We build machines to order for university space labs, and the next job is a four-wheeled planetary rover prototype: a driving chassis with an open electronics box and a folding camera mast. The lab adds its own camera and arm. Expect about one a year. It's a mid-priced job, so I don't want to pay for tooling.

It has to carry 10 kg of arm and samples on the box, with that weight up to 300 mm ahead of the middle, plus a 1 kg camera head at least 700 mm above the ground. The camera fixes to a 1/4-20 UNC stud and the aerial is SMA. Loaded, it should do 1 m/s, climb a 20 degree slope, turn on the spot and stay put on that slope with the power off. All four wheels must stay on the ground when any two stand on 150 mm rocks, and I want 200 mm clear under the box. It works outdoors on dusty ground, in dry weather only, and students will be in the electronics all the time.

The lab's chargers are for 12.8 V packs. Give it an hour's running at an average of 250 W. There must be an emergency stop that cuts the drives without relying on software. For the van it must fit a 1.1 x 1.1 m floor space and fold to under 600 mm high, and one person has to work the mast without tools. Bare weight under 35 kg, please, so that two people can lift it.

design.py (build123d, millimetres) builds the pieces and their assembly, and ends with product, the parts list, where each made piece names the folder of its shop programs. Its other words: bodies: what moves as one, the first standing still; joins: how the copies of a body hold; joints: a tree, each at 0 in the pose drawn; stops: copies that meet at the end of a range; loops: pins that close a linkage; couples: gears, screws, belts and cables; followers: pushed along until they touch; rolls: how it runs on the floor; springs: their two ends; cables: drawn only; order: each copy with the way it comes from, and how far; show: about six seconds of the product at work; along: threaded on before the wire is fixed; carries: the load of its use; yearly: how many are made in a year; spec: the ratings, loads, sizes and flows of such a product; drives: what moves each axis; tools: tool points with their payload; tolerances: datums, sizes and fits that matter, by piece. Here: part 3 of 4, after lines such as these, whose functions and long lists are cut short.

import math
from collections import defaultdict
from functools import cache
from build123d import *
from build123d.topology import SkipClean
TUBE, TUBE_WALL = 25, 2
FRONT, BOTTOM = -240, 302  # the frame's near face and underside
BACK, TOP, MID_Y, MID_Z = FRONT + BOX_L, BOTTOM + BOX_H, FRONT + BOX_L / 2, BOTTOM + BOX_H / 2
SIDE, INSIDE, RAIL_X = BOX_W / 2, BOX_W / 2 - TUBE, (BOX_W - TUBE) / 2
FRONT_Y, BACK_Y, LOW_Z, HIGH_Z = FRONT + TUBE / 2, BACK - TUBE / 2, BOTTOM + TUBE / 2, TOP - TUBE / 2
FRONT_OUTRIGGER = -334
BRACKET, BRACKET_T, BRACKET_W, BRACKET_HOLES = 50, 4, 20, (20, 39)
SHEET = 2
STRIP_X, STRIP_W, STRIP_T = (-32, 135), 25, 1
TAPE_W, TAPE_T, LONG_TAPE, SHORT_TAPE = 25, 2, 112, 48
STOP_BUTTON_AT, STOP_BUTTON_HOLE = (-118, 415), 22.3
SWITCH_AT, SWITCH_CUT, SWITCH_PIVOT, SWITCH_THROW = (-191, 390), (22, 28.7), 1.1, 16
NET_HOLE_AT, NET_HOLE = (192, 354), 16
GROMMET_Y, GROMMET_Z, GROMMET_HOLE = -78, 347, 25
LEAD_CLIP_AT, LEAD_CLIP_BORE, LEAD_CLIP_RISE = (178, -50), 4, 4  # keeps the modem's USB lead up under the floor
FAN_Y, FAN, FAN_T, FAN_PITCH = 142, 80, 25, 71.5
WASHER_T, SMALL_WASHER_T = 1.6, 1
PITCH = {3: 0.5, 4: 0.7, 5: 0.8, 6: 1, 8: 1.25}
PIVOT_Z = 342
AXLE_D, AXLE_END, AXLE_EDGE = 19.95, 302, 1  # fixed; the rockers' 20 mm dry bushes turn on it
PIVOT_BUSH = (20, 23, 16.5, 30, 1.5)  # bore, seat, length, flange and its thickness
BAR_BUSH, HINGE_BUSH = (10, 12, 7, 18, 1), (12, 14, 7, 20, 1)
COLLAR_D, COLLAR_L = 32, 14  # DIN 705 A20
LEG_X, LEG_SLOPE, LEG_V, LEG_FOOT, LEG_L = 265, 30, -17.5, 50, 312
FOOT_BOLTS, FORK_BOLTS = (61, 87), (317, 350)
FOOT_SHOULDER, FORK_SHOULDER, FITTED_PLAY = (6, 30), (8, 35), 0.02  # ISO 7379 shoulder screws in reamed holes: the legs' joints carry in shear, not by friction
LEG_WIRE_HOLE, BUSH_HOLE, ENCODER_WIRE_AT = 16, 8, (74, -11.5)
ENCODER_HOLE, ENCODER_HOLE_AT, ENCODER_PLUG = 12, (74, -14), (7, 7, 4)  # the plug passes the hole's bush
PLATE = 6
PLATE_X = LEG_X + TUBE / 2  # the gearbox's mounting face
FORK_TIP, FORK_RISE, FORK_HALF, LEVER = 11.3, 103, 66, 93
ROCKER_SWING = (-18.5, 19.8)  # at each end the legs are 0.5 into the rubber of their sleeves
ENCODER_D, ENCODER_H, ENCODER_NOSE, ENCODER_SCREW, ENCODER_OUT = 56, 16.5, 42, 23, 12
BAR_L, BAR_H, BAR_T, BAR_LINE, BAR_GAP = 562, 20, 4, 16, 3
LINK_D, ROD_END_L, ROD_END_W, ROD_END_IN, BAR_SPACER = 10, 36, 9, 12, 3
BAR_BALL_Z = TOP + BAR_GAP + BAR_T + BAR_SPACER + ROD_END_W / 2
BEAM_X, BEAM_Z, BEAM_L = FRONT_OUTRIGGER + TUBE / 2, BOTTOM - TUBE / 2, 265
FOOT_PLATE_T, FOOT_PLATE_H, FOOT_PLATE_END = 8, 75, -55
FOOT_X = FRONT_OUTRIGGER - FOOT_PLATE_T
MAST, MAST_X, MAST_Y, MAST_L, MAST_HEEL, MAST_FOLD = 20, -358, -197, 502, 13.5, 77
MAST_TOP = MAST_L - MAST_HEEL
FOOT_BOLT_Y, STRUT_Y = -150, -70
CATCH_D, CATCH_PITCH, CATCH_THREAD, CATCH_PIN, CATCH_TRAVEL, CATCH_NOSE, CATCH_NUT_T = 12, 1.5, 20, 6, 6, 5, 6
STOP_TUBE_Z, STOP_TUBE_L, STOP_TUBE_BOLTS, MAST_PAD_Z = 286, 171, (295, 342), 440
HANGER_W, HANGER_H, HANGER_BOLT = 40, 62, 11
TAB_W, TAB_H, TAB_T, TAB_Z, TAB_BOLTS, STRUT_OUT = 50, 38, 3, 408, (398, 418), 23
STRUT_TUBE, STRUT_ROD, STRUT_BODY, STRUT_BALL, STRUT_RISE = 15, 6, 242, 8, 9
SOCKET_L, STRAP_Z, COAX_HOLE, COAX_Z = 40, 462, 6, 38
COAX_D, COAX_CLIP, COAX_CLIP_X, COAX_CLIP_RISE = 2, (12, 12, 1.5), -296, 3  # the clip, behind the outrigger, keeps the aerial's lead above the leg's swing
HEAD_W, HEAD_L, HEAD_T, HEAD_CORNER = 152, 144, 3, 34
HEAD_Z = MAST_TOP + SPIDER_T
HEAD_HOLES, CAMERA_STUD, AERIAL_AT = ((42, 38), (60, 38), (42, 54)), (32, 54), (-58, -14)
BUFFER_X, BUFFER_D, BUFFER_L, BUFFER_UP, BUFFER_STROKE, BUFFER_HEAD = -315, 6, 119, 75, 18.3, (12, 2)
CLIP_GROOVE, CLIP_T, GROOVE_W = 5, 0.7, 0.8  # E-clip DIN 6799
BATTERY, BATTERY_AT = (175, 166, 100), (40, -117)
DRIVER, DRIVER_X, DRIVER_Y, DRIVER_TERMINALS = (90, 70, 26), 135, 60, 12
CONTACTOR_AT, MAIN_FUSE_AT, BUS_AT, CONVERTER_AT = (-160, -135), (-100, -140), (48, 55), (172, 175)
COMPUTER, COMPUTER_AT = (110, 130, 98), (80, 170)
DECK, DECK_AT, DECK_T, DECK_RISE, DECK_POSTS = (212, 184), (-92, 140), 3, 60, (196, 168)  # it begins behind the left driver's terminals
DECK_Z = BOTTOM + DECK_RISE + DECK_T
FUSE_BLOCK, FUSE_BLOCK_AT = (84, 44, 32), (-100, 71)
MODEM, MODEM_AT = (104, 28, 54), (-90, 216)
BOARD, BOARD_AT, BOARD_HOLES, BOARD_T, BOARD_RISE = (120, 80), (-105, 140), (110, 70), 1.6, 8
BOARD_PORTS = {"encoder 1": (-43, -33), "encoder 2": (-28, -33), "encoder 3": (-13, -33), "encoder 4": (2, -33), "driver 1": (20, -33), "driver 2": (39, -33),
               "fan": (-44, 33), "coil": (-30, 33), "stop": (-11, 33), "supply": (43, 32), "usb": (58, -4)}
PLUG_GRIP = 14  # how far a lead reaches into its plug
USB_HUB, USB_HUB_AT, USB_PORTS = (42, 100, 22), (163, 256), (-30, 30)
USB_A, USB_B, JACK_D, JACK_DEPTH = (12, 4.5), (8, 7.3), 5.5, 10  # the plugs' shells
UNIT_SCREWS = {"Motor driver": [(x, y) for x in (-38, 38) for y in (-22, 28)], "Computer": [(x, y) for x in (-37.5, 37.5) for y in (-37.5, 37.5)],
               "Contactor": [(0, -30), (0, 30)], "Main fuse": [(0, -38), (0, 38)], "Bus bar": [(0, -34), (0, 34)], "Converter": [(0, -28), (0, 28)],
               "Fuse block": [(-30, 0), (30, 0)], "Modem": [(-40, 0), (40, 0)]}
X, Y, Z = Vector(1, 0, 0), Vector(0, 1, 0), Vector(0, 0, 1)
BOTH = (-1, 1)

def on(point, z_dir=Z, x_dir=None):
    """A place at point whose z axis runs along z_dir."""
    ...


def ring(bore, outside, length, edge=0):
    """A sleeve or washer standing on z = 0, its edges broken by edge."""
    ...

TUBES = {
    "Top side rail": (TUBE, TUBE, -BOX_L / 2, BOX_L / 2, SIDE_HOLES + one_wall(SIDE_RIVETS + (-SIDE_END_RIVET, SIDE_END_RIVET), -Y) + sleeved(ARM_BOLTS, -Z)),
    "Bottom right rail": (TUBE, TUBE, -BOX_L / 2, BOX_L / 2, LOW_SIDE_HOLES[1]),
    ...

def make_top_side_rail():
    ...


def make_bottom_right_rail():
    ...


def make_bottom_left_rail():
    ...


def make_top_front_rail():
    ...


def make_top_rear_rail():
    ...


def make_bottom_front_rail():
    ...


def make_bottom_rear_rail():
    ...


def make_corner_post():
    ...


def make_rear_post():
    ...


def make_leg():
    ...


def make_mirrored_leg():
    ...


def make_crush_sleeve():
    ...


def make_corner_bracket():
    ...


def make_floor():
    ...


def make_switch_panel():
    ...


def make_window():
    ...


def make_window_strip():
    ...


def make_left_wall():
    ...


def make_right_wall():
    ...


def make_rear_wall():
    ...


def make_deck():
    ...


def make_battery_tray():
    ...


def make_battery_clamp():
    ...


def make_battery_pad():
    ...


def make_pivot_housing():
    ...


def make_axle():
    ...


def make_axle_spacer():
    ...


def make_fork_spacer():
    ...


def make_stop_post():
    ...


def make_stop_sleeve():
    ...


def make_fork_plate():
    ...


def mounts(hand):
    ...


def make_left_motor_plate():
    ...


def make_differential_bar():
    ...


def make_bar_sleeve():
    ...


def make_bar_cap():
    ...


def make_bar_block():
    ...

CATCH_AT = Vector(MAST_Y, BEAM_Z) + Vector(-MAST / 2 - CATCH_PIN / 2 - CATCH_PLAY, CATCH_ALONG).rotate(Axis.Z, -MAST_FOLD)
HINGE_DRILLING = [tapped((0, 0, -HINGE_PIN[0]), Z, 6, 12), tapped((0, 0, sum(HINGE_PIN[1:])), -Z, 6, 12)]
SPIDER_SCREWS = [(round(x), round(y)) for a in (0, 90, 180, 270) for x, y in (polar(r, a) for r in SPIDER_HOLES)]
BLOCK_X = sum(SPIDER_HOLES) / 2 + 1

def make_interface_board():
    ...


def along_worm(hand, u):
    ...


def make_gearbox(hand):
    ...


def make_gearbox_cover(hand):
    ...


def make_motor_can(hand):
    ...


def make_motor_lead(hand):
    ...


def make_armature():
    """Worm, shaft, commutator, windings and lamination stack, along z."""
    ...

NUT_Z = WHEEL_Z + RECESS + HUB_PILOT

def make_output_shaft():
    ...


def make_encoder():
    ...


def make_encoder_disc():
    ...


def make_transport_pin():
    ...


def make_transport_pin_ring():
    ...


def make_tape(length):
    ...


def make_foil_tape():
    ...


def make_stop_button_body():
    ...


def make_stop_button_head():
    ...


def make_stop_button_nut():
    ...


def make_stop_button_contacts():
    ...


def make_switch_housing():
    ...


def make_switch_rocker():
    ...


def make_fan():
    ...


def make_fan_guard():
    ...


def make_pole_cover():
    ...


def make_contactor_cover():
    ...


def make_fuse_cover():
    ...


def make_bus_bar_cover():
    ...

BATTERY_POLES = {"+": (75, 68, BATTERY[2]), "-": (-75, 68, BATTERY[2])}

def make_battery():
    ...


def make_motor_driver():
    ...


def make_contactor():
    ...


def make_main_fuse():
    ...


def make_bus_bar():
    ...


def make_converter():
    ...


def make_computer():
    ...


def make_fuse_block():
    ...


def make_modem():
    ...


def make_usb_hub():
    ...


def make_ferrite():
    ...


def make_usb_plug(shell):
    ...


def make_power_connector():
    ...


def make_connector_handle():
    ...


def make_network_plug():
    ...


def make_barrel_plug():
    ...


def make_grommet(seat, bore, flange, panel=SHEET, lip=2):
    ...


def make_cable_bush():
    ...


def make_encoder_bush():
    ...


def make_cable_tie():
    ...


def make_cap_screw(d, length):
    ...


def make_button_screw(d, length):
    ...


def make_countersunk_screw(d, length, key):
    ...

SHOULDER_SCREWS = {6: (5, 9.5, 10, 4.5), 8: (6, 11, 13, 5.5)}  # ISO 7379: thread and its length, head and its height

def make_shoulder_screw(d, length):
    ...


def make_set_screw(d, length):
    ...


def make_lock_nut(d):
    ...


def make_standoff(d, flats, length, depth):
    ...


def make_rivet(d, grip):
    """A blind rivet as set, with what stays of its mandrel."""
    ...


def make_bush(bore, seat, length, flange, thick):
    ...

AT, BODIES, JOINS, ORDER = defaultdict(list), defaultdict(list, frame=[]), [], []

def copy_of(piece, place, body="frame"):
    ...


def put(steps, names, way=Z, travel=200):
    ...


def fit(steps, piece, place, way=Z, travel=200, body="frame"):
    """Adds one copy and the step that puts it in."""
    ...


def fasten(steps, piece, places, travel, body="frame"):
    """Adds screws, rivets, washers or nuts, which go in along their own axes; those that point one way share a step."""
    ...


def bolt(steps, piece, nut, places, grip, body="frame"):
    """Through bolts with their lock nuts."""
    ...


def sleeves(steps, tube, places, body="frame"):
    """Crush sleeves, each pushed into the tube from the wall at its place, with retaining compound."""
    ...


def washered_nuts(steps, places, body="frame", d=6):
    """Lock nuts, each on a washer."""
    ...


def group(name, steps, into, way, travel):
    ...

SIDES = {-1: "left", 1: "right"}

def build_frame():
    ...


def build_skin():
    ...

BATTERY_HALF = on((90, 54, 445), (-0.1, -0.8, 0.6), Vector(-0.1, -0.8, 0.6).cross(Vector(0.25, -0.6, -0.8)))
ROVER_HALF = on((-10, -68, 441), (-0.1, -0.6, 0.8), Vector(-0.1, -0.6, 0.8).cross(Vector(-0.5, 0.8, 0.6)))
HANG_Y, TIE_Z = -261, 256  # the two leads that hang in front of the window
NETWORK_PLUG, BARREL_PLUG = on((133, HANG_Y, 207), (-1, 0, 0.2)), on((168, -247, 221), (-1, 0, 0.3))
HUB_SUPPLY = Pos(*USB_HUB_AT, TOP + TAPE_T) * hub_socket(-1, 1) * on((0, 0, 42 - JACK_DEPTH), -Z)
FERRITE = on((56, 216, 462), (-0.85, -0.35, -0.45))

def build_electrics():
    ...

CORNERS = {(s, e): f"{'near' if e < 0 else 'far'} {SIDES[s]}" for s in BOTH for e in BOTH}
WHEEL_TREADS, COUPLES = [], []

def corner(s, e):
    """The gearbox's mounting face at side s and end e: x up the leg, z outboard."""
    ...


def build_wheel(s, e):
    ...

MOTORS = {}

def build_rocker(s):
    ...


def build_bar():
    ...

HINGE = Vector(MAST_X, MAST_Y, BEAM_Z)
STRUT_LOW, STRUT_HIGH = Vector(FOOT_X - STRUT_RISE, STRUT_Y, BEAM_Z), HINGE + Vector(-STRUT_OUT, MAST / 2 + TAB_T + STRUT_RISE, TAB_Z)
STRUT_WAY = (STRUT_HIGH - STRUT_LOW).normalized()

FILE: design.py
def build_mast():
    fit(ORDER, "Beam hanger", Pos(BEAM_X, 0, BOTTOM), -X, 50)
    fit(ORDER, "Mast beam", on((BEAM_X, 0, BEAM_Z), Z, Y), -X, 50)
    *at_hanger, below = [on((BEAM_X, y, BOTTOM - TUBE), -Z) for y in (-HANGER_BOLT, HANGER_BOLT, FRONT_Y)]
    above = Pos(BEAM_X, FRONT_Y, BOTTOM + TUBE)
    sleeves(ORDER, "Mast beam-1", at_hanger + [below])
    sleeves(ORDER, "Bottom front rail-1", [above])
    fasten(ORDER, "Washer M6", at_hanger + [above], 20)
    fasten(ORDER, "Button screw M6x40 with nylon patch", [p * Pos(0, 0, WASHER_T) for p in at_hanger], 45)
    fasten(ORDER, "Button screw M6x65", [above * Pos(0, 0, WASHER_T)], 70)
    washered_nuts(ORDER, [below])
    fasten(ORDER, "Set screw M6x12 with nylon patch", [Pos(BEAM_X, 0, PIVOT_Z + AXLE_D / 2 + 12)], 16)
    foot_nut = on((FRONT_OUTRIGGER + TUBE, FOOT_BOLT_Y, BEAM_Z), X)
    sleeves(ORDER, "Mast beam-1", [foot_nut])
    foot, catch = [], on((FOOT_X - CATCH_NOSE + CATCH_THREAD, CATCH_AT.X, CATCH_AT.Y), X, Y)
    fit(foot, "Foot plate", on((FOOT_X, 0, 0), X, Y))
    fit(foot, "Catch nut", on((FRONT_OUTRIGGER, CATCH_AT.X, CATCH_AT.Y), X, Y), X, 20)
    put(foot, [copy_of("Catch body", catch), copy_of("Catch pin", catch, "mast catch")], X, 40)
    group("foot plate", foot, ORDER, -X, 60)
    at, head, steps = Pos(HINGE), [], []
    upright, top = at * on((0, 0, 0), X, Z), at * Pos(0, 0, HEAD_Z + HEAD_T)
    JOINS.append([fit(head, "Head spider", at * Pos(0, 0, MAST_TOP), body="mast"), fit(head, "Head socket", upright, -Z, 30, "mast"), "weld"])  # TIG fillet
    fit(head, "Head plate", at * Pos(0, 0, HEAD_Z), body="mast")
    JOINS.append([fit(head, "Cable bush", top, travel=15, body="mast"), "Head plate-1", "press"])
    fit(head, "Landing block", at * Pos(BLOCK_X, 0, MAST_TOP), -Z, 50, "mast")
    fasten(head, "Cap screw M5x20 with nylon patch", [top * Pos(x, y, 0) for x, y in SPIDER_SCREWS[:2]], 25, "mast")
    fasten(head, "Cap screw M5x10 with nylon patch", [top * Pos(x, y, 0) for x, y in SPIDER_SCREWS[2:]], 15, "mast")
    fasten(head, "Camera stud", [top * on((*CAMERA_STUD, -HEAD_T), -Z)], 40, "mast")
    for z in (0, 5.6):
        fasten(head, "Camera nut", [top * Pos(*CAMERA_STUD, z)], 40, "mast")
    fit(head, "Aerial elbow", top * Pos(*AERIAL_AT, 0), travel=20, body="mast")
    fit(head, "Aerial", top * Pos(*AERIAL_AT, -HEAD_T), -Z, 20, "mast")
    fit(steps, "Mast tube", upright, body="mast")
    bushes = fasten(steps, "Hinge bush", [at * on((s * MAST / 2, 0, 0), X * s) for s in BOTH], 15, "mast")
    JOINS.extend([bush, "Mast tube-1", "press"] for bush in bushes)
    JOINS.append([fit(steps, "Mast grommet", at * on((-MAST / 2, 0, COAX_Z), -X), -X, 15, "mast"), "Mast tube-1", "snap"])
    fit(steps, "Strut tab", at * on((0, MAST / 2 + TAB_T, 0), -Y, X), Y, 20, "mast")
    fasten(steps, "Large washer M6", [at * on((0, -MAST / 2, z), -Y) for z in TAB_BOLTS], 20, "mast")
    bolt(steps, "Hexagon bolt M6x35", "Lock nut M6", [at * on((0, -MAST / 2 - WASHER_T, z), -Y) for z in TAB_BOLTS], WASHER_T + MAST + TAB_T, "mast")
    group("mast head", head, steps, Z, 60)
    JOINS.append(["Head socket-1", "Mast tube-1", "glue"])  # epoxy; the strap's bolt pins it as well
    fit(steps, "Strap", at, -X, 100, "mast")
    on_strap = at * on((0, -TUBE / 2 - 1.5, STRAP_Z), -Y)
    fasten(steps, "Washer M6", [on_strap], 20, "mast")
    bolt(steps, "Hexagon bolt M6x40", "Lock nut M6", [on_strap * Pos(0, 0, WASHER_T)], WASHER_T + 1.5 + TUBE, "mast")
    pin = on((FOOT_X, MAST_Y, BEAM_Z), -X)
    fit(steps, "Hinge pin", pin, X, 40)
    group("mast", steps, ORDER, -X, 60)  # its pin lines the foot plate up with the beam before the plate is bolted
    ends = [pin * on(h["at"], -Vector(h["along"])) for h in HINGE_DRILLING]
    fasten(ORDER, "Large washer M6", ends, 8)
    fasten(ORDER, "Button screw M6x12 with nylon patch", [p * Pos(0, 0, WASHER_T) for p in ends], 15)
    fasten(ORDER, "Button screw M6x45", [on((FOOT_X, FOOT_BOLT_Y, BEAM_Z), -X)], 50)
    washered_nuts(ORDER, [foot_nut])
    post = []
    tube = fit(post, "Mast stop tube", on((FOOT_X - TUBE / 2, FRONT_Y, 0), X, Z))
    sleeves(post, tube, [on((FOOT_X - TUBE, FRONT_Y, z), -X) for z in STOP_TUBE_BOLTS])
    JOINS.append([fit(post, "Mast pad", on((MAST_X + 2, FRONT + TUBE, MAST_PAD_Z), -Y, X), Y, 20), tube, "glue"])
    group("mast stop", post, ORDER, -Y, 40)
    low, high = (on((FOOT_X - TUBE - WASHER_T, FRONT_Y, z), -X) for z in STOP_TUBE_BOLTS)
    fasten(ORDER, "Large washer M6", [p * Pos(0, 0, -WASHER_T) for p in (low, high)], 20)
    fasten(ORDER, "Button screw M6x35 with nylon patch", [low], 40)
    bolt(ORDER, "Button screw M6x45", "Lock nut M6", [high], WASHER_T + TUBE + FOOT_PLATE_T)
    fasten(ORDER, "Strut stud", [on(STRUT_LOW + X * STRUT_RISE, -X)], 15)  # with thread lock
    fasten(ORDER, "Strut stud", [on(STRUT_HIGH - Y * STRUT_RISE, Y)], 15, "mast")
    fasten(ORDER, "Lock nut M6", [on(STRUT_HIGH - Y * (STRUT_RISE + TAB_T), -Y)], 15, "mast")
    square = lambda v: v - STRUT_WAY * v.dot(STRUT_WAY)
    put(ORDER, [copy_of("Strut tube", on(STRUT_LOW, square(-X), STRUT_WAY), "strut tube"), copy_of("Strut rod", on(STRUT_HIGH, square(Y), -STRUT_WAY), "strut rod")], (Y - X).normalized(), 12)
    seat = Pos(BUFFER_X, BACK_Y, BOTTOM + TUBE)
    JOINS.append([fit(ORDER, "Buffer sleeve", seat * Pos(0, 0, -TUBE), travel=40), "Bottom rear rail-1", "glue"])
    fit(ORDER, "Buffer spring", seat, travel=80, body="buffer")
    fit(ORDER, "Buffer pin", seat * Pos(0, 0, BUFFER_UP), travel=130, body="buffer")
    fit(ORDER, "E-clip", seat * Pos(0, 0, -TUBE - CLIP_T), -X, 15, "buffer")


build_frame()
build_skin()
build_bar()
build_electrics()
for side in BOTH:
    build_rocker(side)
build_mast()
for side, end in CORNERS:
    build_wheel(side, end)

# ---- Cables
CABLES = []
RED, BLACK, WHITE, GREY, ORANGE, BLUE, SKY = (f"{colour} plastic" for colour in ("#b4202c", "black", "white", "grey", "#e0561c", "#2048b0", "#4f93d6"))


def lay(d, finish, start, *corners, to):
    """A cable from one terminal round the corners of its way to another; it takes each corner in the widest arc that fits."""
    bodies, points = zip(*start, *[("frame", Vector(c)) for c in corners], *to[::-1])
    legs = [b - a for a, b in zip(points, points[1:])]
    ways = [leg.normalized() for leg in legs]
    turns = [0] + [math.tan(math.radians(a.get_angle(b)) / 2) for a, b in zip(ways, ways[1:])] + [0]
    radii = [leg.length / (a + b + 1e-6) for leg, a, b in zip(legs, turns, turns[1:])]
    path = [(bodies[0], points[0], ways[0])]
    for k in range(1, len(legs)):
        cut = min(radii[k - 1], radii[k]) * turns[k]
        path += [(bodies[k], points[k] - ways[k - 1] * cut, ways[k - 1]), (bodies[k], points[k] + ways[k] * cut, ways[k])]
    path.append((bodies[-1], points[-1], ways[-1]))
    path = [path[0]] + [b for a, b in zip(path, path[1:-1]) if min((b[1] - a[1]).length, (b[1] - points[-1]).length) > 2] + [path[-1]]
    CABLES.append({"d": d, "finish": finish, "through": [[body, [round(v, 2) for v in point], [round(v, 3) for v in way]] for body, point, way in path]})


def terminal(point, way, reach=14, body="frame"):
    return [(body, Vector(point)), (body, Vector(point) + Vector(way).normalized() * reach)]


def stud(unit_at, offset, z, way, reach=28):
    """A ring lug on a terminal stud."""
    return terminal(Vector(*unit_at, BOTTOM + z) + Vector(offset) + Vector(way[:2]).normalized() * 3, way, reach)


def pole(sign, reach):
    return stud(BATTERY_AT, BATTERY_POLES[sign], SHEET + 9, (0, 1, 0), reach)


def fuse_stud(end, reach):
    return stud(MAIN_FUSE_AT, (0, 30 * end), 31, (0, end, 0), reach)


def contactor_stud(side, end, reach, level=0):
    """Side 1 is live and -1 is switched; two lugs may lie one on the other."""
    return stud(CONTACTOR_AT, (12 * side, 0), 64 + 6 * level, (0, end, 0), reach)


def bus_stud(k, side, reach):
    return stud(BUS_AT, (0, 18 * k - 27), 25, (side, 0, 0), reach)


def coil(side):
    return terminal((CONTACTOR_AT[0] + 8 * side, CONTACTOR_AT[1] + 21.5, BOTTOM + 44), Y)


def driver(side, k, reach=14):
    """Both drivers stand the same way round, their terminals counted along +x: 0, 1 and 4, 5 feed the motors; 2 is plus and 3 is minus."""
    return terminal((side * DRIVER_X + DRIVER_TERMINALS * (k - 2.5), DRIVER_Y - DRIVER[1] / 2, BOTTOM + 14), -Y, reach)


def driver_input(side):
    return terminal((side * DRIVER_X, DRIVER_Y + DRIVER[1] / 2 - 3, BOTTOM + 10), Z)


def converter(end, x):
    return terminal((CONVERTER_AT[0] + x, CONVERTER_AT[1] + 31 * end, BOTTOM + 26), Z, 18)


def computer(x, z):
    return terminal((COMPUTER_AT[0] + x, COMPUTER_AT[1] - COMPUTER[1] / 2, BOTTOM + z), -Y, 22)


def modem(x, z):
    return terminal((MODEM_AT[0] + x, MODEM_AT[1] - MODEM[1] / 2, DECK_Z + z), -Y, 22)


def fuse_way(y):
    return terminal((FUSE_BLOCK_AT[0] - FUSE_BLOCK[0] / 2, FUSE_BLOCK_AT[1] + y, DECK_Z + 18), -X)


def port(name, pin=0):
    x, y = BOARD_PORTS[name]
    return terminal((BOARD_AT[0] + x + pin, BOARD_AT[1] + y, DECK_Z + BOARD_RISE + BOARD_T + 6 * (name == "usb")), X if name == "usb" else Z, 22)


def switch_tab(side, row):
    return terminal((SWITCH_AT[0] + 5.5 * side, FRONT - SHEET + 26, SWITCH_AT[1] - 10 * row), Y)


def stop_contact(block, row):
    return terminal((STOP_BUTTON_AT[0] + 5 * block, FRONT - SHEET + 47, STOP_BUTTON_AT[1] + 14 * row), Y)


def fan_lead(z):
    return terminal((FAN_T - SIDE, FAN_Y + FAN / 2 - 3, MID_Z + z), X)


def hub_plug(side, k):
    return terminal((USB_HUB_AT[0] + side * (USB_HUB[0] / 2 + 36), USB_HUB_AT[1] + USB_PORTS[k], TOP + TAPE_T + USB_HUB[2] / 2), X * side, 18)


def hub_supply(z):
    return terminal(HUB_SUPPLY.position + X * PLUG_GRIP + Z * z, -X, 32)


def through_the_ferrite():
    return [("frame", (FERRITE * Pos(0, 0, z)).position) for z in (-26, -13, 13, 30)]


def connector_lead(place, side):
    return [("frame", (place * Pos(x, 8.5 * side, 0)).position) for x in (2, 22, 54)]

def in_at_the_window(plug, dx):
    """From a hanging plug up through the cable tie and the window's grommet."""
    x, z = NET_HOLE_AT[0] + dx, NET_HOLE_AT[1]
    tail = -plug.z_axis.direction
    knee = plug.position + tail * ((x - plug.position.X) / tail.X)
    way = [plug.position - tail * PLUG_GRIP, plug.position, knee, (x, HANG_Y, TIE_Z - 8), (x, HANG_Y, TIE_Z + 4), (x, HANG_Y, z), (x, FRONT - 1, z), (x, FRONT + 8, z)]
    return [("frame", Vector(p)) for p in way]


def up_the_leg(s, e, k):
    """Wires 0 and 1 come from the motor's plug, cable 2 from the encoder; they run inside the leg, between the fork plates and through the wall's grommet."""
    z, out, low = (-9, -12.3, -15.8)[k], PLATE + ENCODER_OUT, LEG_V - 8
    if k < 2:
        foot = [(42, low, z), (100, low, z)]
    else:
        foot = [(ENCODER_NOSE + ENCODER_PLUG[0], 0, out), (56, 0, out), (*ENCODER_WIRE_AT, out), (*ENCODER_WIRE_AT, z), (100, -9.3, z), (140, -9.3, z), (280, low, z)]
    way = [(corner(s, e) * Pos(u, -s * e * v, z)).position for u, v, z in foot + [(321, low, z), (sum(FORK_BOLTS) / 2, low, z), (sum(FORK_BOLTS) / 2, 5, z)]]
    x, slot = s * (PLATE_X + z), (GROMMET_Y + 4.5 * (k - 1), GROMMET_Z + 4 * e)
    if e < 0:
        loop = [(x, -34, 330), (x, slot[0] + 22, slot[1] + 2)]
    else:
        loop = [(x, 24, PIVOT_Z + 28), (x, -30, PIVOT_Z + 32)]
    return [(f"{SIDES[s]} rocker", Vector(p)) for p in way + loop[:1]] + [("frame", Vector(p)) for p in (loop[1], (x, *slot), (s * (SIDE - 6), *slot))]


def down_the_mast():
    """The aerial's lead: over the head plate, inside the mast, round the hinge, up through its clip, over the leg and through the left grommet."""
    x, y, top = *AERIAL_AT, HEAD_Z + HEAD_T
    way = [(x + 32, y, top + 5), (x + 42, y, top + 6), (0, 0, top + 14), (0, 0, MAST_TOP - 4), (-5, 0, STRAP_Z + 6), (-5, 0, TAB_BOLTS[0] - 10), (2, 0, COAX_Z + 20), (2, 0, COAX_Z)]
    loop = [(-22, 0, COAX_Z), (-26, -14, 8), (-24, -18, -24)]
    rise = [(COAX_CLIP_X, FRONT + TUBE + COAX_CLIP_RISE, z) for z in (BEAM_Z - 24, BEAM_Z - 6, LOW_Z + COAX_CLIP[1] / 2, GROMMET_Z - 6)]
    inward = [(x, GROMMET_Y, GROMMET_Z) for x in (-252, 6 - SIDE)]
    return [("mast", HINGE + Vector(p)) for p in way + loop[:1]] + [("frame", HINGE + Vector(p)) for p in loop[1:]] + [("frame", Vector(p)) for p in rise + inward]


# Battery and drive rail
lay(8, RED, pole("+", 46), (70, -34, 470), (-70, -58, 462), to=fuse_stud(1, 50))
lay(8, RED, fuse_stud(-1, 33), (-78, -190, 428), (150, -180, 424), (192, -81, 404), (192, 10, 418), to=connector_lead(BATTERY_HALF, 1))
lay(8, BLACK, pole("-", 50), (20, 14, 386), (110, 8, 378), (168, 28, 392), to=connector_lead(BATTERY_HALF, -1))
lay(8, RED, connector_lead(ROVER_HALF, 1), (-115, -128, 424), (-160, -150, 425), (-160, -192, 402), to=contactor_stud(1, -1, 50))
lay(8, BLACK, connector_lead(ROVER_HALF, -1), (-94, -122, 430), (-124, -72, 392), (-84, -14, 372), (-30, 28, 345), to=bus_stud(0, -1, 44))
lay(6, RED, contactor_stud(-1, 1, 44), (-141, -50, 317), to=driver(-1, 2, 30))
lay(6, RED, contactor_stud(-1, 1, 60, 1), (-100, -24, 392), (62, -20, 368), (129, -15, 356), to=driver(1, 2, 38))
lay(6, BLACK, bus_stud(1, -1, 40), (-50, 30, 313), (-101, -19, 312), to=driver(-1, 3, 38))
lay(6, BLACK, bus_stud(1, 1, 30), (80, 4, 314), (106, -25, 307), to=driver(1, 3, 46))
# Motors and encoders
lay(3, RED, up_the_leg(-1, -1, 0), (-179, -83, 342), (-160, -28, 317), to=driver(-1, 0))
lay(3, WHITE, up_the_leg(-1, -1, 1), (-187, -72, 349), (-148, -26, 316), to=driver(-1, 1))
lay(3, RED, up_the_leg(-1, 1, 0), (-150, -88, 349), (-112, -32, 323), to=driver(-1, 4))
lay(3, WHITE, up_the_leg(-1, 1, 1), (-140, -78, 351), (-105, -35, 322), to=driver(-1, 5))
lay(3, RED, up_the_leg(1, -1, 0), (180, -82, 343), (173, -25, 314), to=driver(1, 5))
lay(3, WHITE, up_the_leg(1, -1, 1), (188, -78, 343), (165, -20, 320), to=driver(1, 4))
lay(3, RED, up_the_leg(1, 1, 0), (172, -82, 351), (165, -22, 335), (117, -20, 322), to=driver(1, 1))
lay(3, WHITE, up_the_leg(1, 1, 1), (178, -78, 351), (168, -22, 345), (105, -22, 328), to=driver(1, 0))
lay(3.5, GREY, up_the_leg(-1, -1, 2), (-198, -72, 345), (-194, -54, 439), (-185, 69, 444), to=port("encoder 1"))
lay(3.5, GREY, up_the_leg(-1, 1, 2), (-200, -69, 353), (-208, -62, 451), (-182, 66, 454), to=port("encoder 2"))
lay(3.5, BLUE, up_the_leg(1, -1, 2), (182, -67, 330), (184, -3, 383), (-16, 50, 425), (-96, 46, 428), to=port("encoder 3"))
lay(3.5, GREY, up_the_leg(1, 1, 2), (192, -69, 350), (185, 20, 392), (0, 45, 400), (-73, 77, 418), to=port("encoder 4"))
# Logic rail
lay(6, RED, contactor_stud(1, 1, 40), (-128, -44, 360), (-100, -4, 380), to=terminal((FUSE_BLOCK_AT[0], FUSE_BLOCK_AT[1] - FUSE_BLOCK[1] / 2 - 7, DECK_Z + 22), -Y, 18))
lay(2.5, WHITE, fuse_way(-10), (-174, 11, 425), (-186, -131, 440), to=switch_tab(1, 0))
lay(2.5, WHITE, fuse_way(10), (-182, 30, 432), (-193, -130, 446), to=switch_tab(-1, 0))
lay(2.5, ORANGE, switch_tab(1, 1), (-150, -160, 410), (-100, 0, 412), (30, 60, 385), (150, 100, 375), to=converter(-1, -18))
lay(2, ORANGE, switch_tab(-1, 1), (-202, -150, 393), (-162, 38, 409), (-121, 120, 442), (-72, 159, 449), to=port("supply", -2))
lay(2.5, BLACK, bus_stud(3, 1, 26), (90, 86, 346), (149, 95, 359), to=converter(-1, -6))
lay(2, BLACK, bus_stud(3, -1, 26), (19, 92, 395), (-47, 150, 419), to=port("supply", 2))
lay(4, BLACK, converter(1, -18), (154, 156, 386), (150, 79, 377), to=computer(40, 70))
lay(3, BLACK, converter(1, -6), (155, 216, 417), (20, 213, 413), (-28, 176, 402), to=modem(44, 22))
lay(2, ORANGE, converter(-1, 6), (149, 114, 410), (46, 96, 412), (113, 172, 452), (133, 206, 495), (108, 263, 497), (83, 290, 495), to=hub_supply(1))
lay(2, RED, converter(-1, 18), (138, 190, 410), (140, 205, 490), (115, 255, 492), (85, 274, 477), to=hub_supply(-1))
# Stop loop, fan and signals
lay(2, ORANGE, port("stop", -6), (-110, 110, 436), (-140, -20, 440), (-135, -120, 444), to=stop_contact(-1, 1))
lay(2, ORANGE, port("stop", -2), (-100, 100, 428), (-132, 0, 420), (-134, -120, 400), to=stop_contact(-1, -1))
lay(2, WHITE, port("stop", 2), (-90, 110, 440), (-120, -20, 446), (-116, -120, 446), to=stop_contact(1, 1))
lay(2, WHITE, port("stop", 6), (-80, 100, 432), (-112, 0, 428), (-112, -120, 398), to=stop_contact(1, -1))
lay(2, ORANGE, port("coil", -4), (-130, 140, 440), (-158, 60, 424), (-186, -50, 400), (-186, -70, 350), to=coil(-1))
lay(2, RED, port("coil", 4), (-120, 150, 425), (-146, 70, 414), (-158, -40, 395), (-158, -70, 346), to=coil(1))
lay(2, RED, port("fan", -1.25), (-168, 189, 417), to=fan_lead(24))
lay(2, BLACK, port("fan", 1.25), (-160, 180, 412), to=fan_lead(20))
lay(4, RED, port("driver 1"), (-57, 92, 427), (25, 86, 414), (22, 102, 344), (-99, 101, 343), to=driver_input(-1))
lay(4, RED, port("driver 2"), (-33, 87, 396), (62, 80, 394), (127, 84, 355), to=driver_input(1))
lay(5, SKY, modem(34, 42), (-32, 150, 437), (-109, 84, 434), (-158, 28, 424), (-115, -9, 401), (16, 31, 381), to=computer(-40, 80))
lay(4, BLACK, hub_plug(-1, 0)[:1] + through_the_ferrite(), (8, 164, 420), (14, 85, 410), to=computer(-22, 88))
lay(4, BLACK, hub_plug(1, 0), (247, 143, 481), (242, -13, 465), (243, -69, 419), (247, -113, 348), (304, -133, 345), (303, -152, 486), (217, -146, 486), (149, -136, 427), (21, -103, 419), (-2, 23, 414),
    (-7, 119, 391), to=port("usb"))
lay(4, BLACK, hub_plug(1, 1), (255, 203, 483), (244, 107, 456), (249, 103, 281), (177, 62, 278), *[(LEAD_CLIP_AT[0], LEAD_CLIP_AT[1] - y, BOTTOM - SHEET - LEAD_CLIP_RISE) for y in (-20, -5, 5, 20)], (179, -187, 277),
    (178, -179, 329), (182, -121, 395), (149, 31, 382), (13, 97, 423), to=modem(22, 30))
lay(COAX_D, BLACK, down_the_mast(), (-170, -78, 347), (-178, 0, 385), (-180, 150, 400), to=modem(-40, 42))
# Leads for the camera and the arm, which are not fitted
lay(5, SKY, in_at_the_window(NETWORK_PLUG, 2.5), (195, -205, 354), (192, -200, 430), (170, 20, 400), to=computer(20, 84))
lay(4, BLACK, in_at_the_window(BARREL_PLUG, -2.5), (187, -210, 354), (191, -101, 385), (196, 119, 383), to=converter(1, 12))


def made(name, material, finish="aluminium", **more):
    return {name: {"folder": name.lower().replace(" ", "_"), "material": material, "finish": finish, **more}}


def thread(male, d, start, end, pitch=None):
    return {"male": male, "d": d, "pitch": pitch or PITCH[d], "from": list(start), "to": list(end)}


def unit(name, bought, material, finish, grams, **more):
    if name in UNIT_SCREWS:
        more["threads"] = [thread(False, 4, (x, y, 0), (x, y, 8)) for x, y in UNIT_SCREWS[name]]
    return {name: {"bought": bought, "material": material, "finish": finish, "grams": grams, **more}}


def standard(name):
    kind, size = name.removesuffix(" with nylon patch").rsplit(" ", 1)
    return {"bought": {"Cap screw": "ISO4762", "Button screw": "ISO7380", "Countersunk screw": "ISO10642", "Hexagon bolt": "ISO4017", "Set screw": "ISO4026",
                       "Lock nut": "ISO10511", "Thin nut": "ISO4035", "Washer": "ISO7089"}[kind] + " " + size, "finish": "zinc steel"}


AL, AL_SHEET, STAINLESS = "aluminium 6061-T6", "aluminium 5052-H32", "stainless steel 303"
GEARMOTOR = "worm gearbox motor 12 V 100 W, 50:1, 110 rpm free, 7.5 N m at 80 rpm and 15 A, stall at 50 A, with suppression capacitors and a self-resetting thermal cut-out, right- or left-hand"
ENCODER = "optical quadrature encoder 5 V, 100 lines, 15 mm bore"
GAS_SPRING = "gas spring 6/15, stroke 150, length 427, 250 N, ball sockets, damped to 0.1 m/s over its whole stroke in any position, made to order"
CATCH = "index plunger M12x1.5, pin 6, travel 6, no rest position"
TRANSPORT_PIN = "detent pin 8 x 40 with ring, hardened stainless, 60 kN double shear"
ROD_END = "rod end M6, male, right-hand, bore 6, 6 kN"
STOP_BUTTON = "emergency stop pushbutton, 22 mm, plain 40 mm mushroom, pull to release, 2 NC, 10 A"
SWITCH = "rocker switch with red lens, 31 x 25, two poles, 16 A at 12 V"
CONNECTOR = "two-pole battery connector, 48 x 36 x 16, blue, 120 A with its 16 mm2 contacts, with or without pull handle"
BATTERY_PACK = "LiFePO4 battery 12.8 V 30 Ah with protection board (BMS) and thermistor, 80 A, 150 A for 10 s"
CONTACTOR = "contactor 150 A, coil 12 V 0.4 A, with terminal cover"
MAIN_FUSE = "ANL fuse 80 A in its holder, with cover"
BUS_BAR = "insulated busbar 150 A, four terminals, with cover"
MILKY = "#b5a092 plastic"
PIECES = {name: standard(name) for name in AT if name.startswith(("Cap screw", "Button screw", "Countersunk", "Hexagon bolt", "Set screw", "Lock nut", "Thin nut", "Washer"))}
for entry in (
    *[made(name, AL) for name in (*TUBES, "Corner bracket", "Pivot housing", "Axle spacer", "Fork spacer", "Fork plate", "Right motor plate", "Left motor plate",
                                  "Hub", "Clamp ring", "Differential bar", "Bar block", "Link rod", "Foot plate", "Beam hanger", "Strut tab",
                                  "Head spider", "Head plate", "Landing block")],
    made("Buffer sleeve", "phosphor bronze", "bronze"),
    *[made(name, AL_SHEET) for name in ("Floor", "Switch panel", "Window strip", "Left wall", "Battery tray", "Battery clamp")],
    *[made(name, "aluminium 7075-T6") for name in ("Stop post", "Fork ball spacer", "Bar ball spacer")],
    *[made(name, STAINLESS, "stainless steel") for name in ("Axle", "Bar sleeve", "Bar cap")],
    *[made(name, "stainless steel 420", "stainless steel") for name in ("Hinge pin", "Buffer pin")],
    {"E-clip": {"bought": f"DIN6799 {CLIP_GROOVE}", "finish": "zinc steel"}},
    *[made(name, "stainless steel 304", "stainless steel") for name in ("Buffer spring", "Crush sleeve")],
    made("Window", "PC", "clear"), made("Deck", "PC", "dark grey plastic"), made("Right wall", "PC", MILKY), made("Rear wall", "PC", MILKY),
    made("Battery pad", "foam", "black foam"), made("Stop sleeve", "rubber EPDM", "grey rubber"),
    made("Wheel disc", "plywood", "plywood"), made("Rim ring", "plywood", "plywood"), made("Drum", "plywood", "#7d6753 paint"), made("Tread", "rubber NR", "#a8702f rubber"),
    made("Interface board", "FR4", "green"),
    *[entry for model, hand in (("Right", 1), ("Left", -1)) for entry in (
        unit(f"{model} gearbox", GEARMOTOR, "aluminium A380", "#85898a paint", 250, threads=[thread(False, 6, (x, y, 0), (x, y, -14)) for x, y in mounts(hand)]),
        unit(f"{model} gearbox cover", GEARMOTOR, "mild steel", "#6f7577 paint", 60),
        unit(f"{model} motor can", GEARMOTOR, "mild steel, ferrite magnets", "black paint", 420),
        unit(f"{model} motor lead", GEARMOTOR, "copper wire in pvc", "black plastic", 25))],
    unit("Armature", GEARMOTOR, "steel, copper windings", "copper", 380),
    unit("Output shaft", GEARMOTOR, "alloy steel 42CrMo4", "bright steel", 170, threads=[thread(True, 8, (0, 0, NUT_Z - 2), (0, 0, NUT_Z + 13))]),
    unit("Key", "parallel key DIN6885 A 4 x 4 x 20, steel C45", "steel C45", "bright steel", 2.4),
    unit("Encoder", ENCODER, "PC", "black plastic", 35), unit("Encoder disc", ENCODER, "aluminium", "aluminium", 6),
    unit("Pivot bush", "flanged plain bush 20 x 23 x 16.5, flange 30, plastic", "filled pa6 with solid lubricant", "dark grey plastic", 3.1),
    unit("Bar bush", "flanged plain bush 10 x 12 x 7, flange 18, plastic", "filled pa6 with solid lubricant", "dark grey plastic", 0.6),
    *[unit(name, f"shoulder screw {d} x {length}, M{m}, ISO 7379, 12.9, zinc-plated", "alloy steel 12.9", "zinc steel", grams, threads=[thread(True, m, (0, 0, -length), (0, 0, -length - threaded))])
      for name, (d, length), grams in (("Foot shoulder screw", FOOT_SHOULDER, 10.4), ("Fork shoulder screw", FORK_SHOULDER, 21)) for m, threaded, _, _ in [SHOULDER_SCREWS[d]]],
    unit("Catch body", CATCH, "zinc steel", "zinc steel", 16, threads=[thread(True, CATCH_D, (0, 0, -1), (0, 0, -CATCH_THREAD), CATCH_PITCH)]),
    unit("Catch pin", CATCH, "steel pin, blackened, with a pa6 knob", "black", 16),
    {"Catch nut": {"bought": f"ISO4035 M{CATCH_D}x{CATCH_PITCH}", "finish": "zinc steel"}},
    unit("Transport pin", TRANSPORT_PIN, "stainless steel 420", "stainless steel", 23), unit("Transport pin ring", TRANSPORT_PIN, "stainless steel 304", "stainless steel", 1.5),
    unit("Foil tape", "self-adhesive aluminium foil tape 120 x 110", "aluminium", "chrome", 4),
    unit("Hinge bush", "flanged composite bush 12 x 14 x 7, flange 20", "mild steel strip with sintered bronze and PTFE lining", "tin-plated steel", 3.3),
    unit("Collar", "shaft collar DIN 705 A20", "stainless steel 303", "stainless steel", 52, threads=[thread(False, 6, (COLLAR_D / 2, 0, COLLAR_L / 2), (10, 0, COLLAR_L / 2))]),
    unit("Rod end", ROD_END, "zinc steel", "zinc steel", 13.6, threads=[thread(True, 6, (0, 0, -ROD_END_L), (0, 0, -14))]),
    unit("Rod end ball", ROD_END, "bearing steel", "chrome", 5.4),
    unit("Strut stud", GAS_SPRING, "zinc steel", "zinc steel", 6, threads=[thread(True, 6, (0, 0, 0), (0, 0, -10))]),
    unit("Strut tube", GAS_SPRING, "mild steel S235", "black paint", 120), unit("Strut rod", GAS_SPRING, "steel C35", "blackened steel", 58),
    unit("Aerial", "whip aerial 700 to 2700 MHz, SMA plug", "TPE", "black plastic", 35, threads=[thread(False, 6.35, (0, 0, 0), (0, 0, -5), 0.706)]),
    unit("Aerial elbow", "SMA bulkhead elbow on its coaxial lead", "brass", "gold", 8, threads=[thread(True, 6.35, (0, 0, 0), (0, 0, -HEAD_T - 4.5), 0.706)]),
    unit("Strap", "tie-down strap 20 x 600, polyester webbing with hook and loop", "fabric", "black fabric", 15),
    unit("Leg pad", "self-adhesive rubber bumper 25 x 15 x 10", "rubber EPDM", "grey rubber", 4.4),
    unit("Mast pad", "self-adhesive rubber bumper 20 x 30 x 8", "rubber", "black rubber", 5.6),
    unit("Camera stud", "hexagon screw 1/4-20 UNC x 1", "stainless steel 304", "stainless steel", 9, threads=[thread(True, 6.35, (0, 0, 0), (0, 0, -25.4), 1.27)]),
    unit("Camera nut", "hexagon nut 1/4-20 UNC", "stainless steel 304", "stainless steel", 3, threads=[thread(False, 6.35, (0, 0, 0), (0, 0, 5.6), 1.27)]),
    unit("Long tape", "self-adhesive hook-and-loop tape 25 x 112", "fabric", "black fabric", 2), unit("Short tape", "self-adhesive hook-and-loop tape 25 x 48", "fabric", "black fabric", 1),
    unit("Stop button body", STOP_BUTTON, "pa6", "black plastic", 14, threads=[thread(True, 22, (0, 0, -13), (0, 0, -0.5), 1.5)]),
    unit("Stop button head", STOP_BUTTON, "pa6", "red plastic", 14), unit("Stop button contacts", STOP_BUTTON, "pa6", "grey plastic", 28),
    unit("Stop button nut", STOP_BUTTON, "pa6", "grey plastic", 4, threads=[thread(False, 22, (0, 0, 0), (0, 0, 6), 1.5)]),
    unit("Switch housing", SWITCH, "pa66", "black plastic", 11), unit("Switch rocker", SWITCH, "pc", "red plastic", 4),
    unit("Fan", "axial fan 80 x 80 x 25, 12 V 2 W, 64 m3/h", "pbt, glass-filled", "black plastic", 74),
    unit("Fan guard", "wire finger guard for an 80 mm fan", "mild steel", "chrome", 16),
    unit("Battery", BATTERY_PACK, "ABS", "#77797b plastic", 3700), unit("Pole cover", "push-on insulating cap for an M6 stud, soft pvc", "pvc", "black plastic", 2),
    unit("Motor driver", "dual brushed motor driver 6 to 30 V, 2 x 30 A with current limit, separate logic supply, brake input, serial port with time-out and current read-back",
         "aluminium", "black paint", 150),
    unit("Contactor", CONTACTOR, "pa6", "black plastic", 200), unit("Contactor cover", CONTACTOR, "pa6", "black plastic", 6),
    unit("Main fuse", MAIN_FUSE, "pa6", "red plastic", 110), unit("Fuse cover", MAIN_FUSE, "pa6", "red plastic", 10),
    unit("Bus bar", BUS_BAR, "brass on pa6", "black plastic", 90), unit("Bus bar cover", BUS_BAR, "pa6", "black plastic", 6),
    unit("Converter", "DC-DC converter 9 to 18 V in, 12 V 8 A and 5 V 3 A out", "aluminium", "black paint", 260),
    unit("Computer", "embedded computer 12 V 40 W, with fan", "mild steel", "#9a9c96 paint", 1150),
    unit("Fuse block", "blade fuse block, four ways, 10 A and 3 A fuses", "pa6", "black plastic", 120),
    unit("Modem", "mobile network router 12 V 6 W, external aerial socket", "aluminium", "black paint", 220),
    unit("USB hub", "powered USB hub, two USB-A outlets, USB-B socket for the host, 5 V jack", "ABS", "black plastic", 70),
    unit("USB plug", "USB plug, USB-A, moulded on its cable", "pvc", "black plastic", 7), unit("USB-B plug", "USB plug, USB-B, moulded on its cable", "pvc", "black plastic", 7),
    unit("Ferrite", "clip-on ferrite bead 13 x 26 for a 4 mm cable", "ferrite in pa66", "black plastic", 10),
    unit("Power connector", CONNECTOR, "PC", "#3f82d8 plastic", 40), unit("Connector handle", CONNECTOR, "PC", "#a81812 plastic", 12),
    unit("Network plug", "RJ45 plug on its cable", "PC", "clear", 2), unit("Barrel plug", "DC barrel plug 5.5 x 2.1 on its cable", "pvc", "black plastic", 5),
    unit("Grommet", "rubber grommet for a 25 mm hole, 25 x 19, 2 mm panel", "rubber", "black rubber", 3),
    unit("Window grommet", "rubber grommet for a 16 mm hole, 16 x 12, 2 mm panel", "rubber", "white rubber", 1.4),
    unit("Mast grommet", "rubber grommet for a 6 mm hole, 6 x 4, 3 mm panel", "rubber", "black rubber", 0.2),
    unit("Cable bush", "push-in rubber cable bush for an 8 mm hole, bore 6", "rubber", "black rubber", 0.4),
    unit("Encoder bush", "push-in rubber cable bush for a 12 mm hole, bore 10", "rubber", "black rubber", 0.5),
    unit("Leg grommet", "rubber grommet for a 16 mm hole, 16 x 12, 2 mm panel", "rubber", "black rubber", 1.4),
    unit("Cable clip", "self-adhesive cable clip 12 x 12, for a 2 mm lead", "pa66", "black plastic", 0.4),
    unit("Lead clip", "self-adhesive cable clip 12 x 12, for a 4 mm lead", "pa66", "black plastic", 0.5),
    unit("Cable tie", "cable tie 2.5 x 100, cut short", "pa66", "white plastic", 0.1),
    unit("Deck standoff", "hexagon standoff M4 x 60, female-female, 7 across flats, brass", "brass", "brass", 20,
         threads=[thread(False, 4, (0, 0, 0), (0, 0, 10)), thread(False, 4, (0, 0, DECK_RISE), (0, 0, DECK_RISE - 10))]),
    unit("Board standoff", "hexagon standoff M3 x 8, female-female, 5.5 across flats, brass", "brass", "brass", 1.4, threads=[thread(False, 3, (0, 0, 0), (0, 0, BOARD_RISE))]),
    unit("Large washer M6", "large or penny washer ISO7093 M6, 18 x 1.6, zinc steel", "mild steel", "zinc steel", 2.8),
    unit("Bracket rivet", "blind rivet ISO 15977, 4.8 x 12, aluminium", "aluminium AlMg3.5", "aluminium", 1.3, set=True),
    unit("Sheet rivet", "blind rivet ISO 15977, 3.2 x 8, aluminium", "aluminium AlMg3.5", "aluminium", 0.4, set=True),
    unit("Strip rivet", "blind rivet ISO 15977, 3.2 x 10, aluminium", "aluminium AlMg3.5", "aluminium", 0.45, set=True),
):
    PIECES.update(entry)

JOINTS = [
    {"name": "left rocker", "type": "hinge", "on": "frame", "moves": "left rocker", "at": [-LEG_X, 0, PIVOT_Z], "axis": X, "range": ROCKER_SWING, "holds_by": "load"},
    {"name": "right rocker", "type": "hinge", "on": "frame", "moves": "right rocker", "at": [LEG_X, 0, PIVOT_Z], "axis": X},
    {"name": "bar", "type": "hinge", "on": "frame", "moves": "bar", "at": [0, FRONT_Y, TOP + BAR_GAP], "axis": Z},
    *[{"name": f"{side} link", "type": "ball", "on": f"{side} rocker", "moves": f"{side} link", "at": [s * LEG_X, 0, PIVOT_Z + LEVER],
       "axis": Vector(0, FRONT_Y, BAR_BALL_Z - PIVOT_Z - LEVER).normalized()} for s, side in SIDES.items()],
    *[{"name": f"{name} wheel", "type": "hinge", "on": f"{SIDES[s]} rocker", "moves": f"{name} wheel", "at": corner(s, e).position, "axis": X} for (s, e), name in CORNERS.items()],
    *[{"name": f"{name} armature", "type": "hinge", "on": f"{SIDES[s]} rocker", "moves": f"{name} armature", "at": (corner(s, e) * Location(along_worm(-s * e, 80))).position,
       "axis": corner(s, e).x_axis.direction} for (s, e), name in CORNERS.items()],
    # The gas spring raises the mast with its 1 kg head and holds it on its pad; it is folded by hand.
    # There the catch holds it down on the buffer; drawn back, the buffer starts it upward.
    {"name": "mast", "type": "hinge", "on": "frame", "moves": "mast", "at": HINGE, "axis": -X, "range": [0, MAST_FOLD], "after": {"mast catch": CATCH_TRAVEL},
     "holds_by": ["Catch pin-1", "Mast tube-1"]},
    {"name": "mast catch", "type": "slide", "on": "frame", "moves": "mast catch", "at": [FOOT_X, CATCH_AT.X, CATCH_AT.Y], "axis": X, "range": [0, CATCH_TRAVEL]},
    {"name": "strut tube", "type": "ball", "on": "frame", "moves": "strut tube", "at": STRUT_LOW, "axis": STRUT_WAY},
    {"name": "strut rod", "type": "slide", "on": "strut tube", "moves": "strut rod", "at": STRUT_HIGH, "axis": STRUT_WAY},
    {"name": "buffer", "type": "slide", "on": "frame", "moves": "buffer", "at": [BUFFER_X, BACK_Y, LOW_Z], "axis": Z, "range": [-BUFFER_STROKE, 0]},
    # The button latches inside its own body until it is pulled out
    {"name": "stop button", "type": "slide", "on": "frame", "moves": "stop button", "at": [STOP_BUTTON_AT[0], FRONT, STOP_BUTTON_AT[1]], "axis": Y, "range": [0, 5]},
    {"name": "power switch", "type": "hinge", "on": "frame", "moves": "power switch", "at": [SWITCH_AT[0], FRONT - SHEET - SWITCH_PIVOT, SWITCH_AT[1]], "axis": X,
     "range": [0, SWITCH_THROW], "holds_by": ["Switch rocker-1", "Switch housing-1"]},
]

product = {
    "name": "Four-wheel rocker rover prototype",
    "yearly": 1,
    "pieces": PIECES,
    "bodies": BODIES,
    "joins": JOINS,
    "joints": JOINTS,
    "loops": [*[{"between": [f"{side} link", "bar"], "type": "ball", "at": [s * LEG_X, FRONT_Y, BAR_BALL_Z]} for s, side in SIDES.items()],
              {"between": ["strut rod", "mast"], "type": "ball", "at": STRUT_HIGH}],
    "couples": COUPLES,
    "stops": [{"joint": "left rocker", "at": ROCKER_SWING[1], "between": ["Leg-1", "Stop sleeve-1"]},
              {"joint": "left rocker", "at": ROCKER_SWING[0], "between": ["Mirrored leg-2", "Stop sleeve-3"]},
              {"joint": "mast", "at": 0, "between": ["Mast tube-1", "Mast pad-1"]},
              {"joint": "mast", "at": MAST_FOLD, "between": ["Landing block-1", "Buffer pin-1"]}],
    "followers": [{"joint": "buffer", "between": ["Buffer pin-1", "Landing block-1"], "toward": 1}],
    "springs": [{"copy": "Buffer spring-1", "from": ["frame", [BUFFER_X, BACK_Y, BOTTOM + TUBE]], "to": ["buffer", [BUFFER_X, BACK_Y, BOTTOM + TUBE + BUFFER_UP]]}],
    "rolls": {"along": [0, -1, 0], "wheels": WHEEL_TREADS},
    # Each gearmotor gives 0.57 N m an ampere above its 1.5 A of no-load current; the drivers' 30 A limit sets the peak.
    "drives": [{"joint": f"{name} wheel", "by": MOTORS[key], "rated": 7.5, "peak": 16, "speed": 480} for key, name in CORNERS.items()],
    "tools": [{"on": "Head plate-1", "at": HINGE + Z * (HEAD_Z + HEAD_T), "payload_kg": 1}],
    "carries": [{"on": ["Top side rail-1", "Top side rail-2"], "newtons": 100}],
    # Battery, 12.8 V, 80 A and 150 A for 10 s: plus through the 80 A slow fuse, then both poles through the blue disconnect, on 16 mm2 silicone leads (120 A).
    #   With the disconnect pulled, all that lies beyond it is dead; the charger plugs into the battery's half. Every stud is under a cover.
    # Drive rail, 60 A at the motors' rating and 120 A for seconds (with the logic rail 73 and 133): disconnect, 150 A contactor, two dual drivers, minus back
    #   through the bus bar. Nothing else hangs on the contactor's load stud. 10 mm2 silicone leads (100 A) to each driver and to the fuse block, so the 80 A fuse guards all.
    # Motors, 15 A each and 30 A at the drivers' limit, on 2.5 mm2 red and white pairs inside the legs: the left driver feeds the two left ones, the right driver the right ones.
    #   The controller reads each current and falls back to 15 A after 5 s; each motor's own thermal cut-out opens if it stays stalled.
    #   The drivers brake them by shorting their leads, which stops 40 kg from full speed in about 0.2 m; at rest the worms, with 6 degrees of lead, hold by friction alone, which shaking can free.
    # Logic rail, 12.8 V, from the contactor's live stud through the fuse block and the two poles of the power switch:
    #   10 A to the converter, whose 12 V 8 A feed the computer, the modem and the payload's barrel plug, and whose 5 V 3 A feed the USB hub's jack;
    #   3 A to the interface board, which draws 1 A for the fan, the contactor's coil, the drivers' logic and its own 5 V 0.5 A (controller and encoders).
    # Encoders: four-core leads inside the legs to the board's ports "encoder 1" to "encoder 4".
    # Drivers: five-core leads from "driver 1" and "driver 2" (logic supply, serial out and in, RUN). They report the drive rail's voltage, which shows a welded contactor.
    # Stop button, on port "stop": one break contact is in series with the contactor's coil, on port "coil", and cuts the drive rail by wire; the other opens RUN,
    #   and the drivers, whose logic stays fed, brake. Supply, coil and stop have latched plugs of 2, 3 and 4 ways, of a larger series than all the others.
    # Fan: port "fan". Data: USB from the computer through the hub to the board and the modem, Ethernet to the modem and the camera lead, coaxial lead to the aerial.
    "cables": CABLES,
    "order": ORDER,
    "show": [{"move": {"power switch": SWITCH_THROW, "mast catch": CATCH_TRAVEL}, "seconds": 0.3}, {"move": {"mast": MAST_FOLD}, "seconds": 1.2},
             {"move": {"mast catch": 0}, "seconds": 0.2}, {"move": {"mast catch": CATCH_TRAVEL}, "seconds": 0.2}, {"move": {"mast": 0}, "seconds": 1.4},
             {"move": {"roll": 700, "mast catch": 0}, "seconds": 1.6}, {"move": {"roll": 0}, "seconds": 1.6}, {"move": {"stop button": 5}, "seconds": 0.3}],
    "tolerances": {"together": [["Fork plate", "Leg"], ["Fork plate", "Mirrored leg"], ["Right motor plate", "Leg"], ["Left motor plate", "Mirrored leg"],
                                ["Foot plate", "Mast beam"], ["Differential bar", "Bar block"]]},
    "spec": {"grams": 30000, "volts": 12.8, "watts": 250, "run_hours": 1, "use": "vehicle, outdoor"},
}


def placed(piece, places):
    return [at * piece for at in places]


if __name__ == "__main__":
    assembly = Compound(children=[
        AT["Bottom right rail"][0] * make_bottom_right_rail(),  # Bottom right rail-1
        AT["Bottom front rail"][0] * make_bottom_front_rail(),  # Bottom front rail-1
        AT["Bottom rear rail"][0] * make_bottom_rear_rail(),  # Bottom rear rail-1
        AT["Bottom left rail"][0] * make_bottom_left_rail(),  # Bottom left rail-1
        *placed(make_corner_bracket(), AT["Corner bracket"]),  # Corner bracket
        *placed(make_rivet(4.8, BRACKET_T + TUBE_WALL), AT["Bracket rivet"]),  # Bracket rivet
        *placed(make_corner_post(), AT["Corner post"]),  # Corner post
        AT["Rear post"][0] * make_rear_post(),  # Rear post-1
        *placed(make_crush_sleeve(), AT["Crush sleeve"]),  # Crush sleeve
        AT["Floor"][0] * make_floor(),  # Floor-1
        *placed(make_rivet(3.2, SHEET + TUBE_WALL), AT["Sheet rivet"]),  # Sheet rivet
        *placed(make_grommet(GROMMET_HOLE, 19, 31), AT["Grommet"]),  # Grommet
        *placed(make_pivot_housing(), AT["Pivot housing"]),  # Pivot housing
        *placed(make_button_screw(6, 40), AT["Button screw M6x40 with nylon patch"]),  # Button screw M6x40 with nylon patch
        AT["Axle"][0] * make_axle(),  # Axle-1
        *placed(make_set_screw(6, 12), AT["Set screw M6x12 with nylon patch"]),  # Set screw M6x12 with nylon patch
        *placed(make_top_side_rail(), AT["Top side rail"]),  # Top side rail
        AT["Top front rail"][0] * make_top_front_rail(),  # Top front rail-1
        AT["Top rear rail"][0] * make_top_rear_rail(),  # Top rear rail-1
        AT["Switch panel"][0] * make_switch_panel(),  # Switch panel-1
        AT["Window"][0] * make_window(),  # Window-1
        AT["Window grommet"][0] * make_grommet(NET_HOLE, 12, 21),  # Window grommet-1
        *placed(make_window_strip(), AT["Window strip"]),  # Window strip
        *placed(make_rivet(3.2, STRIP_T + SHEET + TUBE_WALL), AT["Strip rivet"]),  # Strip rivet
        *placed(make_tape(LONG_TAPE), AT["Long tape"]),  # Long tape
        *placed(make_tape(SHORT_TAPE), AT["Short tape"]),  # Short tape
        AT["Rear wall"][0] * make_rear_wall(),  # Rear wall-1
        AT["Left wall"][0] * make_left_wall(),  # Left wall-1
        AT["Right wall"][0] * make_right_wall(),  # Right wall-1
        AT["Fan"][0] * make_fan(),  # Fan-1
        AT["Fan guard"][0] * make_fan_guard(),  # Fan guard-1
        *placed(make_button_screw(4, 35), AT["Button screw M4x35"]),  # Button screw M4x35
        *placed(make_lock_nut(4), AT["Lock nut M4"]),  # Lock nut M4
        AT["Stop button body"][0] * make_stop_button_body(),  # Stop button body-1
        AT["Stop button head"][0] * make_stop_button_head(),  # Stop button head-1
        AT["Stop button nut"][0] * make_stop_button_nut(),  # Stop button nut-1
        AT["Stop button contacts"][0] * make_stop_button_contacts(),  # Stop button contacts-1
        AT["Switch housing"][0] * make_switch_housing(),  # Switch housing-1
        AT["Switch rocker"][0] * make_switch_rocker(),  # Switch rocker-1
        *placed(make_motor_driver(), AT["Motor driver"]),  # Motor driver
        AT["Computer"][0] * make_computer(),  # Computer-1
        AT["Contactor"][0] * make_contactor(),  # Contactor-1
        AT["Main fuse"][0] * make_main_fuse(),  # Main fuse-1
        AT["Bus bar"][0] * make_bus_bar(),  # Bus bar-1
        AT["Contactor cover"][0] * make_contactor_cover(),  # Contactor cover-1
        AT["Fuse cover"][0] * make_fuse_cover(),  # Fuse cover-1
        AT["Bus bar cover"][0] * make_bus_bar_cover(),  # Bus bar cover-1
        *placed(make_pole_cover(), AT["Pole cover"]),  # Pole cover
        AT["Transport pin"][0] * make_transport_pin(),  # Transport pin-1
        AT["Transport pin ring"][0] * make_transport_pin_ring(),  # Transport pin ring-1
        AT["Foil tape"][0] * make_foil_tape(),  # Foil tape-1
        AT["Converter"][0] * make_converter(),  # Converter-1
        *placed(make_standoff(4, 7, DECK_RISE, 10), AT["Deck standoff"]),  # Deck standoff
        *placed(make_button_screw(4, 8), AT["Button screw M4x8 with nylon patch"]),  # Button screw M4x8 with nylon patch
        AT["Deck"][0] * make_deck(),  # Deck-1
        AT["Fuse block"][0] * make_fuse_block(),  # Fuse block-1
        AT["Modem"][0] * make_modem(),  # Modem-1
        *placed(make_standoff(3, 5.5, BOARD_RISE, 4), AT["Board standoff"]),  # Board standoff
        AT["Interface board"][0] * make_interface_board(),  # Interface board-1
        *placed(make_button_screw(3, 6), AT["Button screw M3x6 with nylon patch"]),  # Button screw M3x6 with nylon patch

        AT["Battery tray"][0] * make_battery_tray(),  # Battery tray-1
        AT["Battery"][0] * make_battery(),  # Battery-1
        AT["Battery clamp"][0] * make_battery_clamp(),  # Battery clamp-1
        *placed(make_battery_pad(), AT["Battery pad"]),  # Battery pad
        *placed(make_cap_screw(5, 16), AT["Cap screw M5x16"]),  # Cap screw M5x16
        *placed(make_lock_nut(5), AT["Lock nut M5"]),  # Lock nut M5
        AT["USB hub"][0] * make_usb_hub(),  # USB hub-1
        *placed(make_usb_plug(USB_A), AT["USB plug"]),  # USB plug
        AT["USB-B plug"][0] * make_usb_plug(USB_B),  # USB-B plug-1
        AT["Ferrite"][0] * make_ferrite(),  # Ferrite-1
        *placed(make_power_connector(), AT["Power connector"]),  # Power connector
        AT["Connector handle"][0] * make_connector_handle(),  # Connector handle-1
        AT["Network plug"][0] * make_network_plug(),  # Network plug-1
        *placed(make_barrel_plug(), AT["Barrel plug"]),  # Barrel plug
        AT["Cable tie"][0] * make_cable_tie(),  # Cable tie-1
        AT["Bar sleeve"][0] * make_bar_sleeve(),  # Bar sleeve-1
        AT["Differential bar"][0] * make_differential_bar(),  # Differential bar-1
        AT["Bar block"][0] * make_bar_block(),  # Bar block-1
        *placed(make_bush(*BAR_BUSH), AT["Bar bush"]),  # Bar bush
        *placed(make_countersunk_screw(4, 12, 2.5), AT["Countersunk screw M4x12 with nylon patch"]),  # Countersunk screw M4x12 with nylon patch
        AT["Bar cap"][0] * make_bar_cap(),  # Bar cap-1
        AT["Button screw M6x60"][0] * make_button_screw(6, 60),  # Button screw M6x60-1
        *placed(ring(6.4, 12, WASHER_T), AT["Washer M6"]),  # Washer M6
        *placed(make_lock_nut(6), AT["Lock nut M6"]),  # Lock nut M6
        *placed(make_stop_post(), AT["Stop post"]),  # Stop post
        *placed(make_stop_sleeve(), AT["Stop sleeve"]),  # Stop sleeve
        *placed(make_axle_spacer(), AT["Axle spacer"]),  # Axle spacer
        *placed(make_fork_plate(), AT["Fork plate"]),  # Fork plate
        *placed(make_leg(), AT["Leg"]),  # Leg
        *placed(make_mirrored_leg(), AT["Mirrored leg"]),  # Mirrored leg
        *placed(make_shoulder_screw(*FORK_SHOULDER), AT["Fork shoulder screw"]),  # Fork shoulder screw
        *placed(make_shoulder_screw(*FOOT_SHOULDER), AT["Foot shoulder screw"]),  # Foot shoulder screw
        *placed(ring(5.3, 10, SMALL_WASHER_T), AT["Washer M5"]),  # Washer M5
        *placed(make_encoder_bush(), AT["Encoder bush"]),  # Encoder bush
        *placed(make_grommet(LEG_WIRE_HOLE, 12, 21, TUBE_WALL), AT["Leg grommet"]),  # Leg grommet
        *placed(make_fork_spacer(), AT["Fork spacer"]),  # Fork spacer
        *placed(make_bush(*PIVOT_BUSH), AT["Pivot bush"]),  # Pivot bush
        *placed(make_button_screw(6, 45), AT["Button screw M6x45"]),  # Button screw M6x45
        *placed(make_left_motor_plate(), AT["Left motor plate"]),  # Left motor plate
        AT["Cable bush"][0] * make_cable_bush(),  # Cable bush-1
        *placed(make_gearbox(-1), AT["Left gearbox"]),  # Left gearbox
        *placed(make_gearbox_cover(-1), AT["Left gearbox cover"]),  # Left gearbox cover
        *placed(make_motor_can(-1), AT["Left motor can"]),  # Left motor can
        *placed(make_motor_lead(-1), AT["Left motor lead"]),  # Left motor lead
        *placed(make_armature(), AT["Armature"]),  # Armature
        *placed(make_output_shaft(), AT["Output shaft"]),  # Output shaft
        *placed(make_countersunk_screw(6, 16, 4), AT["Countersunk screw M6x16 with nylon patch"]),  # Countersunk screw M6x16 with nylon patch
        *placed(make_encoder_disc(), AT["Encoder disc"]),  # Encoder disc
        *placed(make_encoder(), AT["Encoder"]),  # Encoder
        *placed(make_cap_screw(3, 16), AT["Cap screw M3x16 with nylon patch"]),  # Cap screw M3x16 with nylon patch
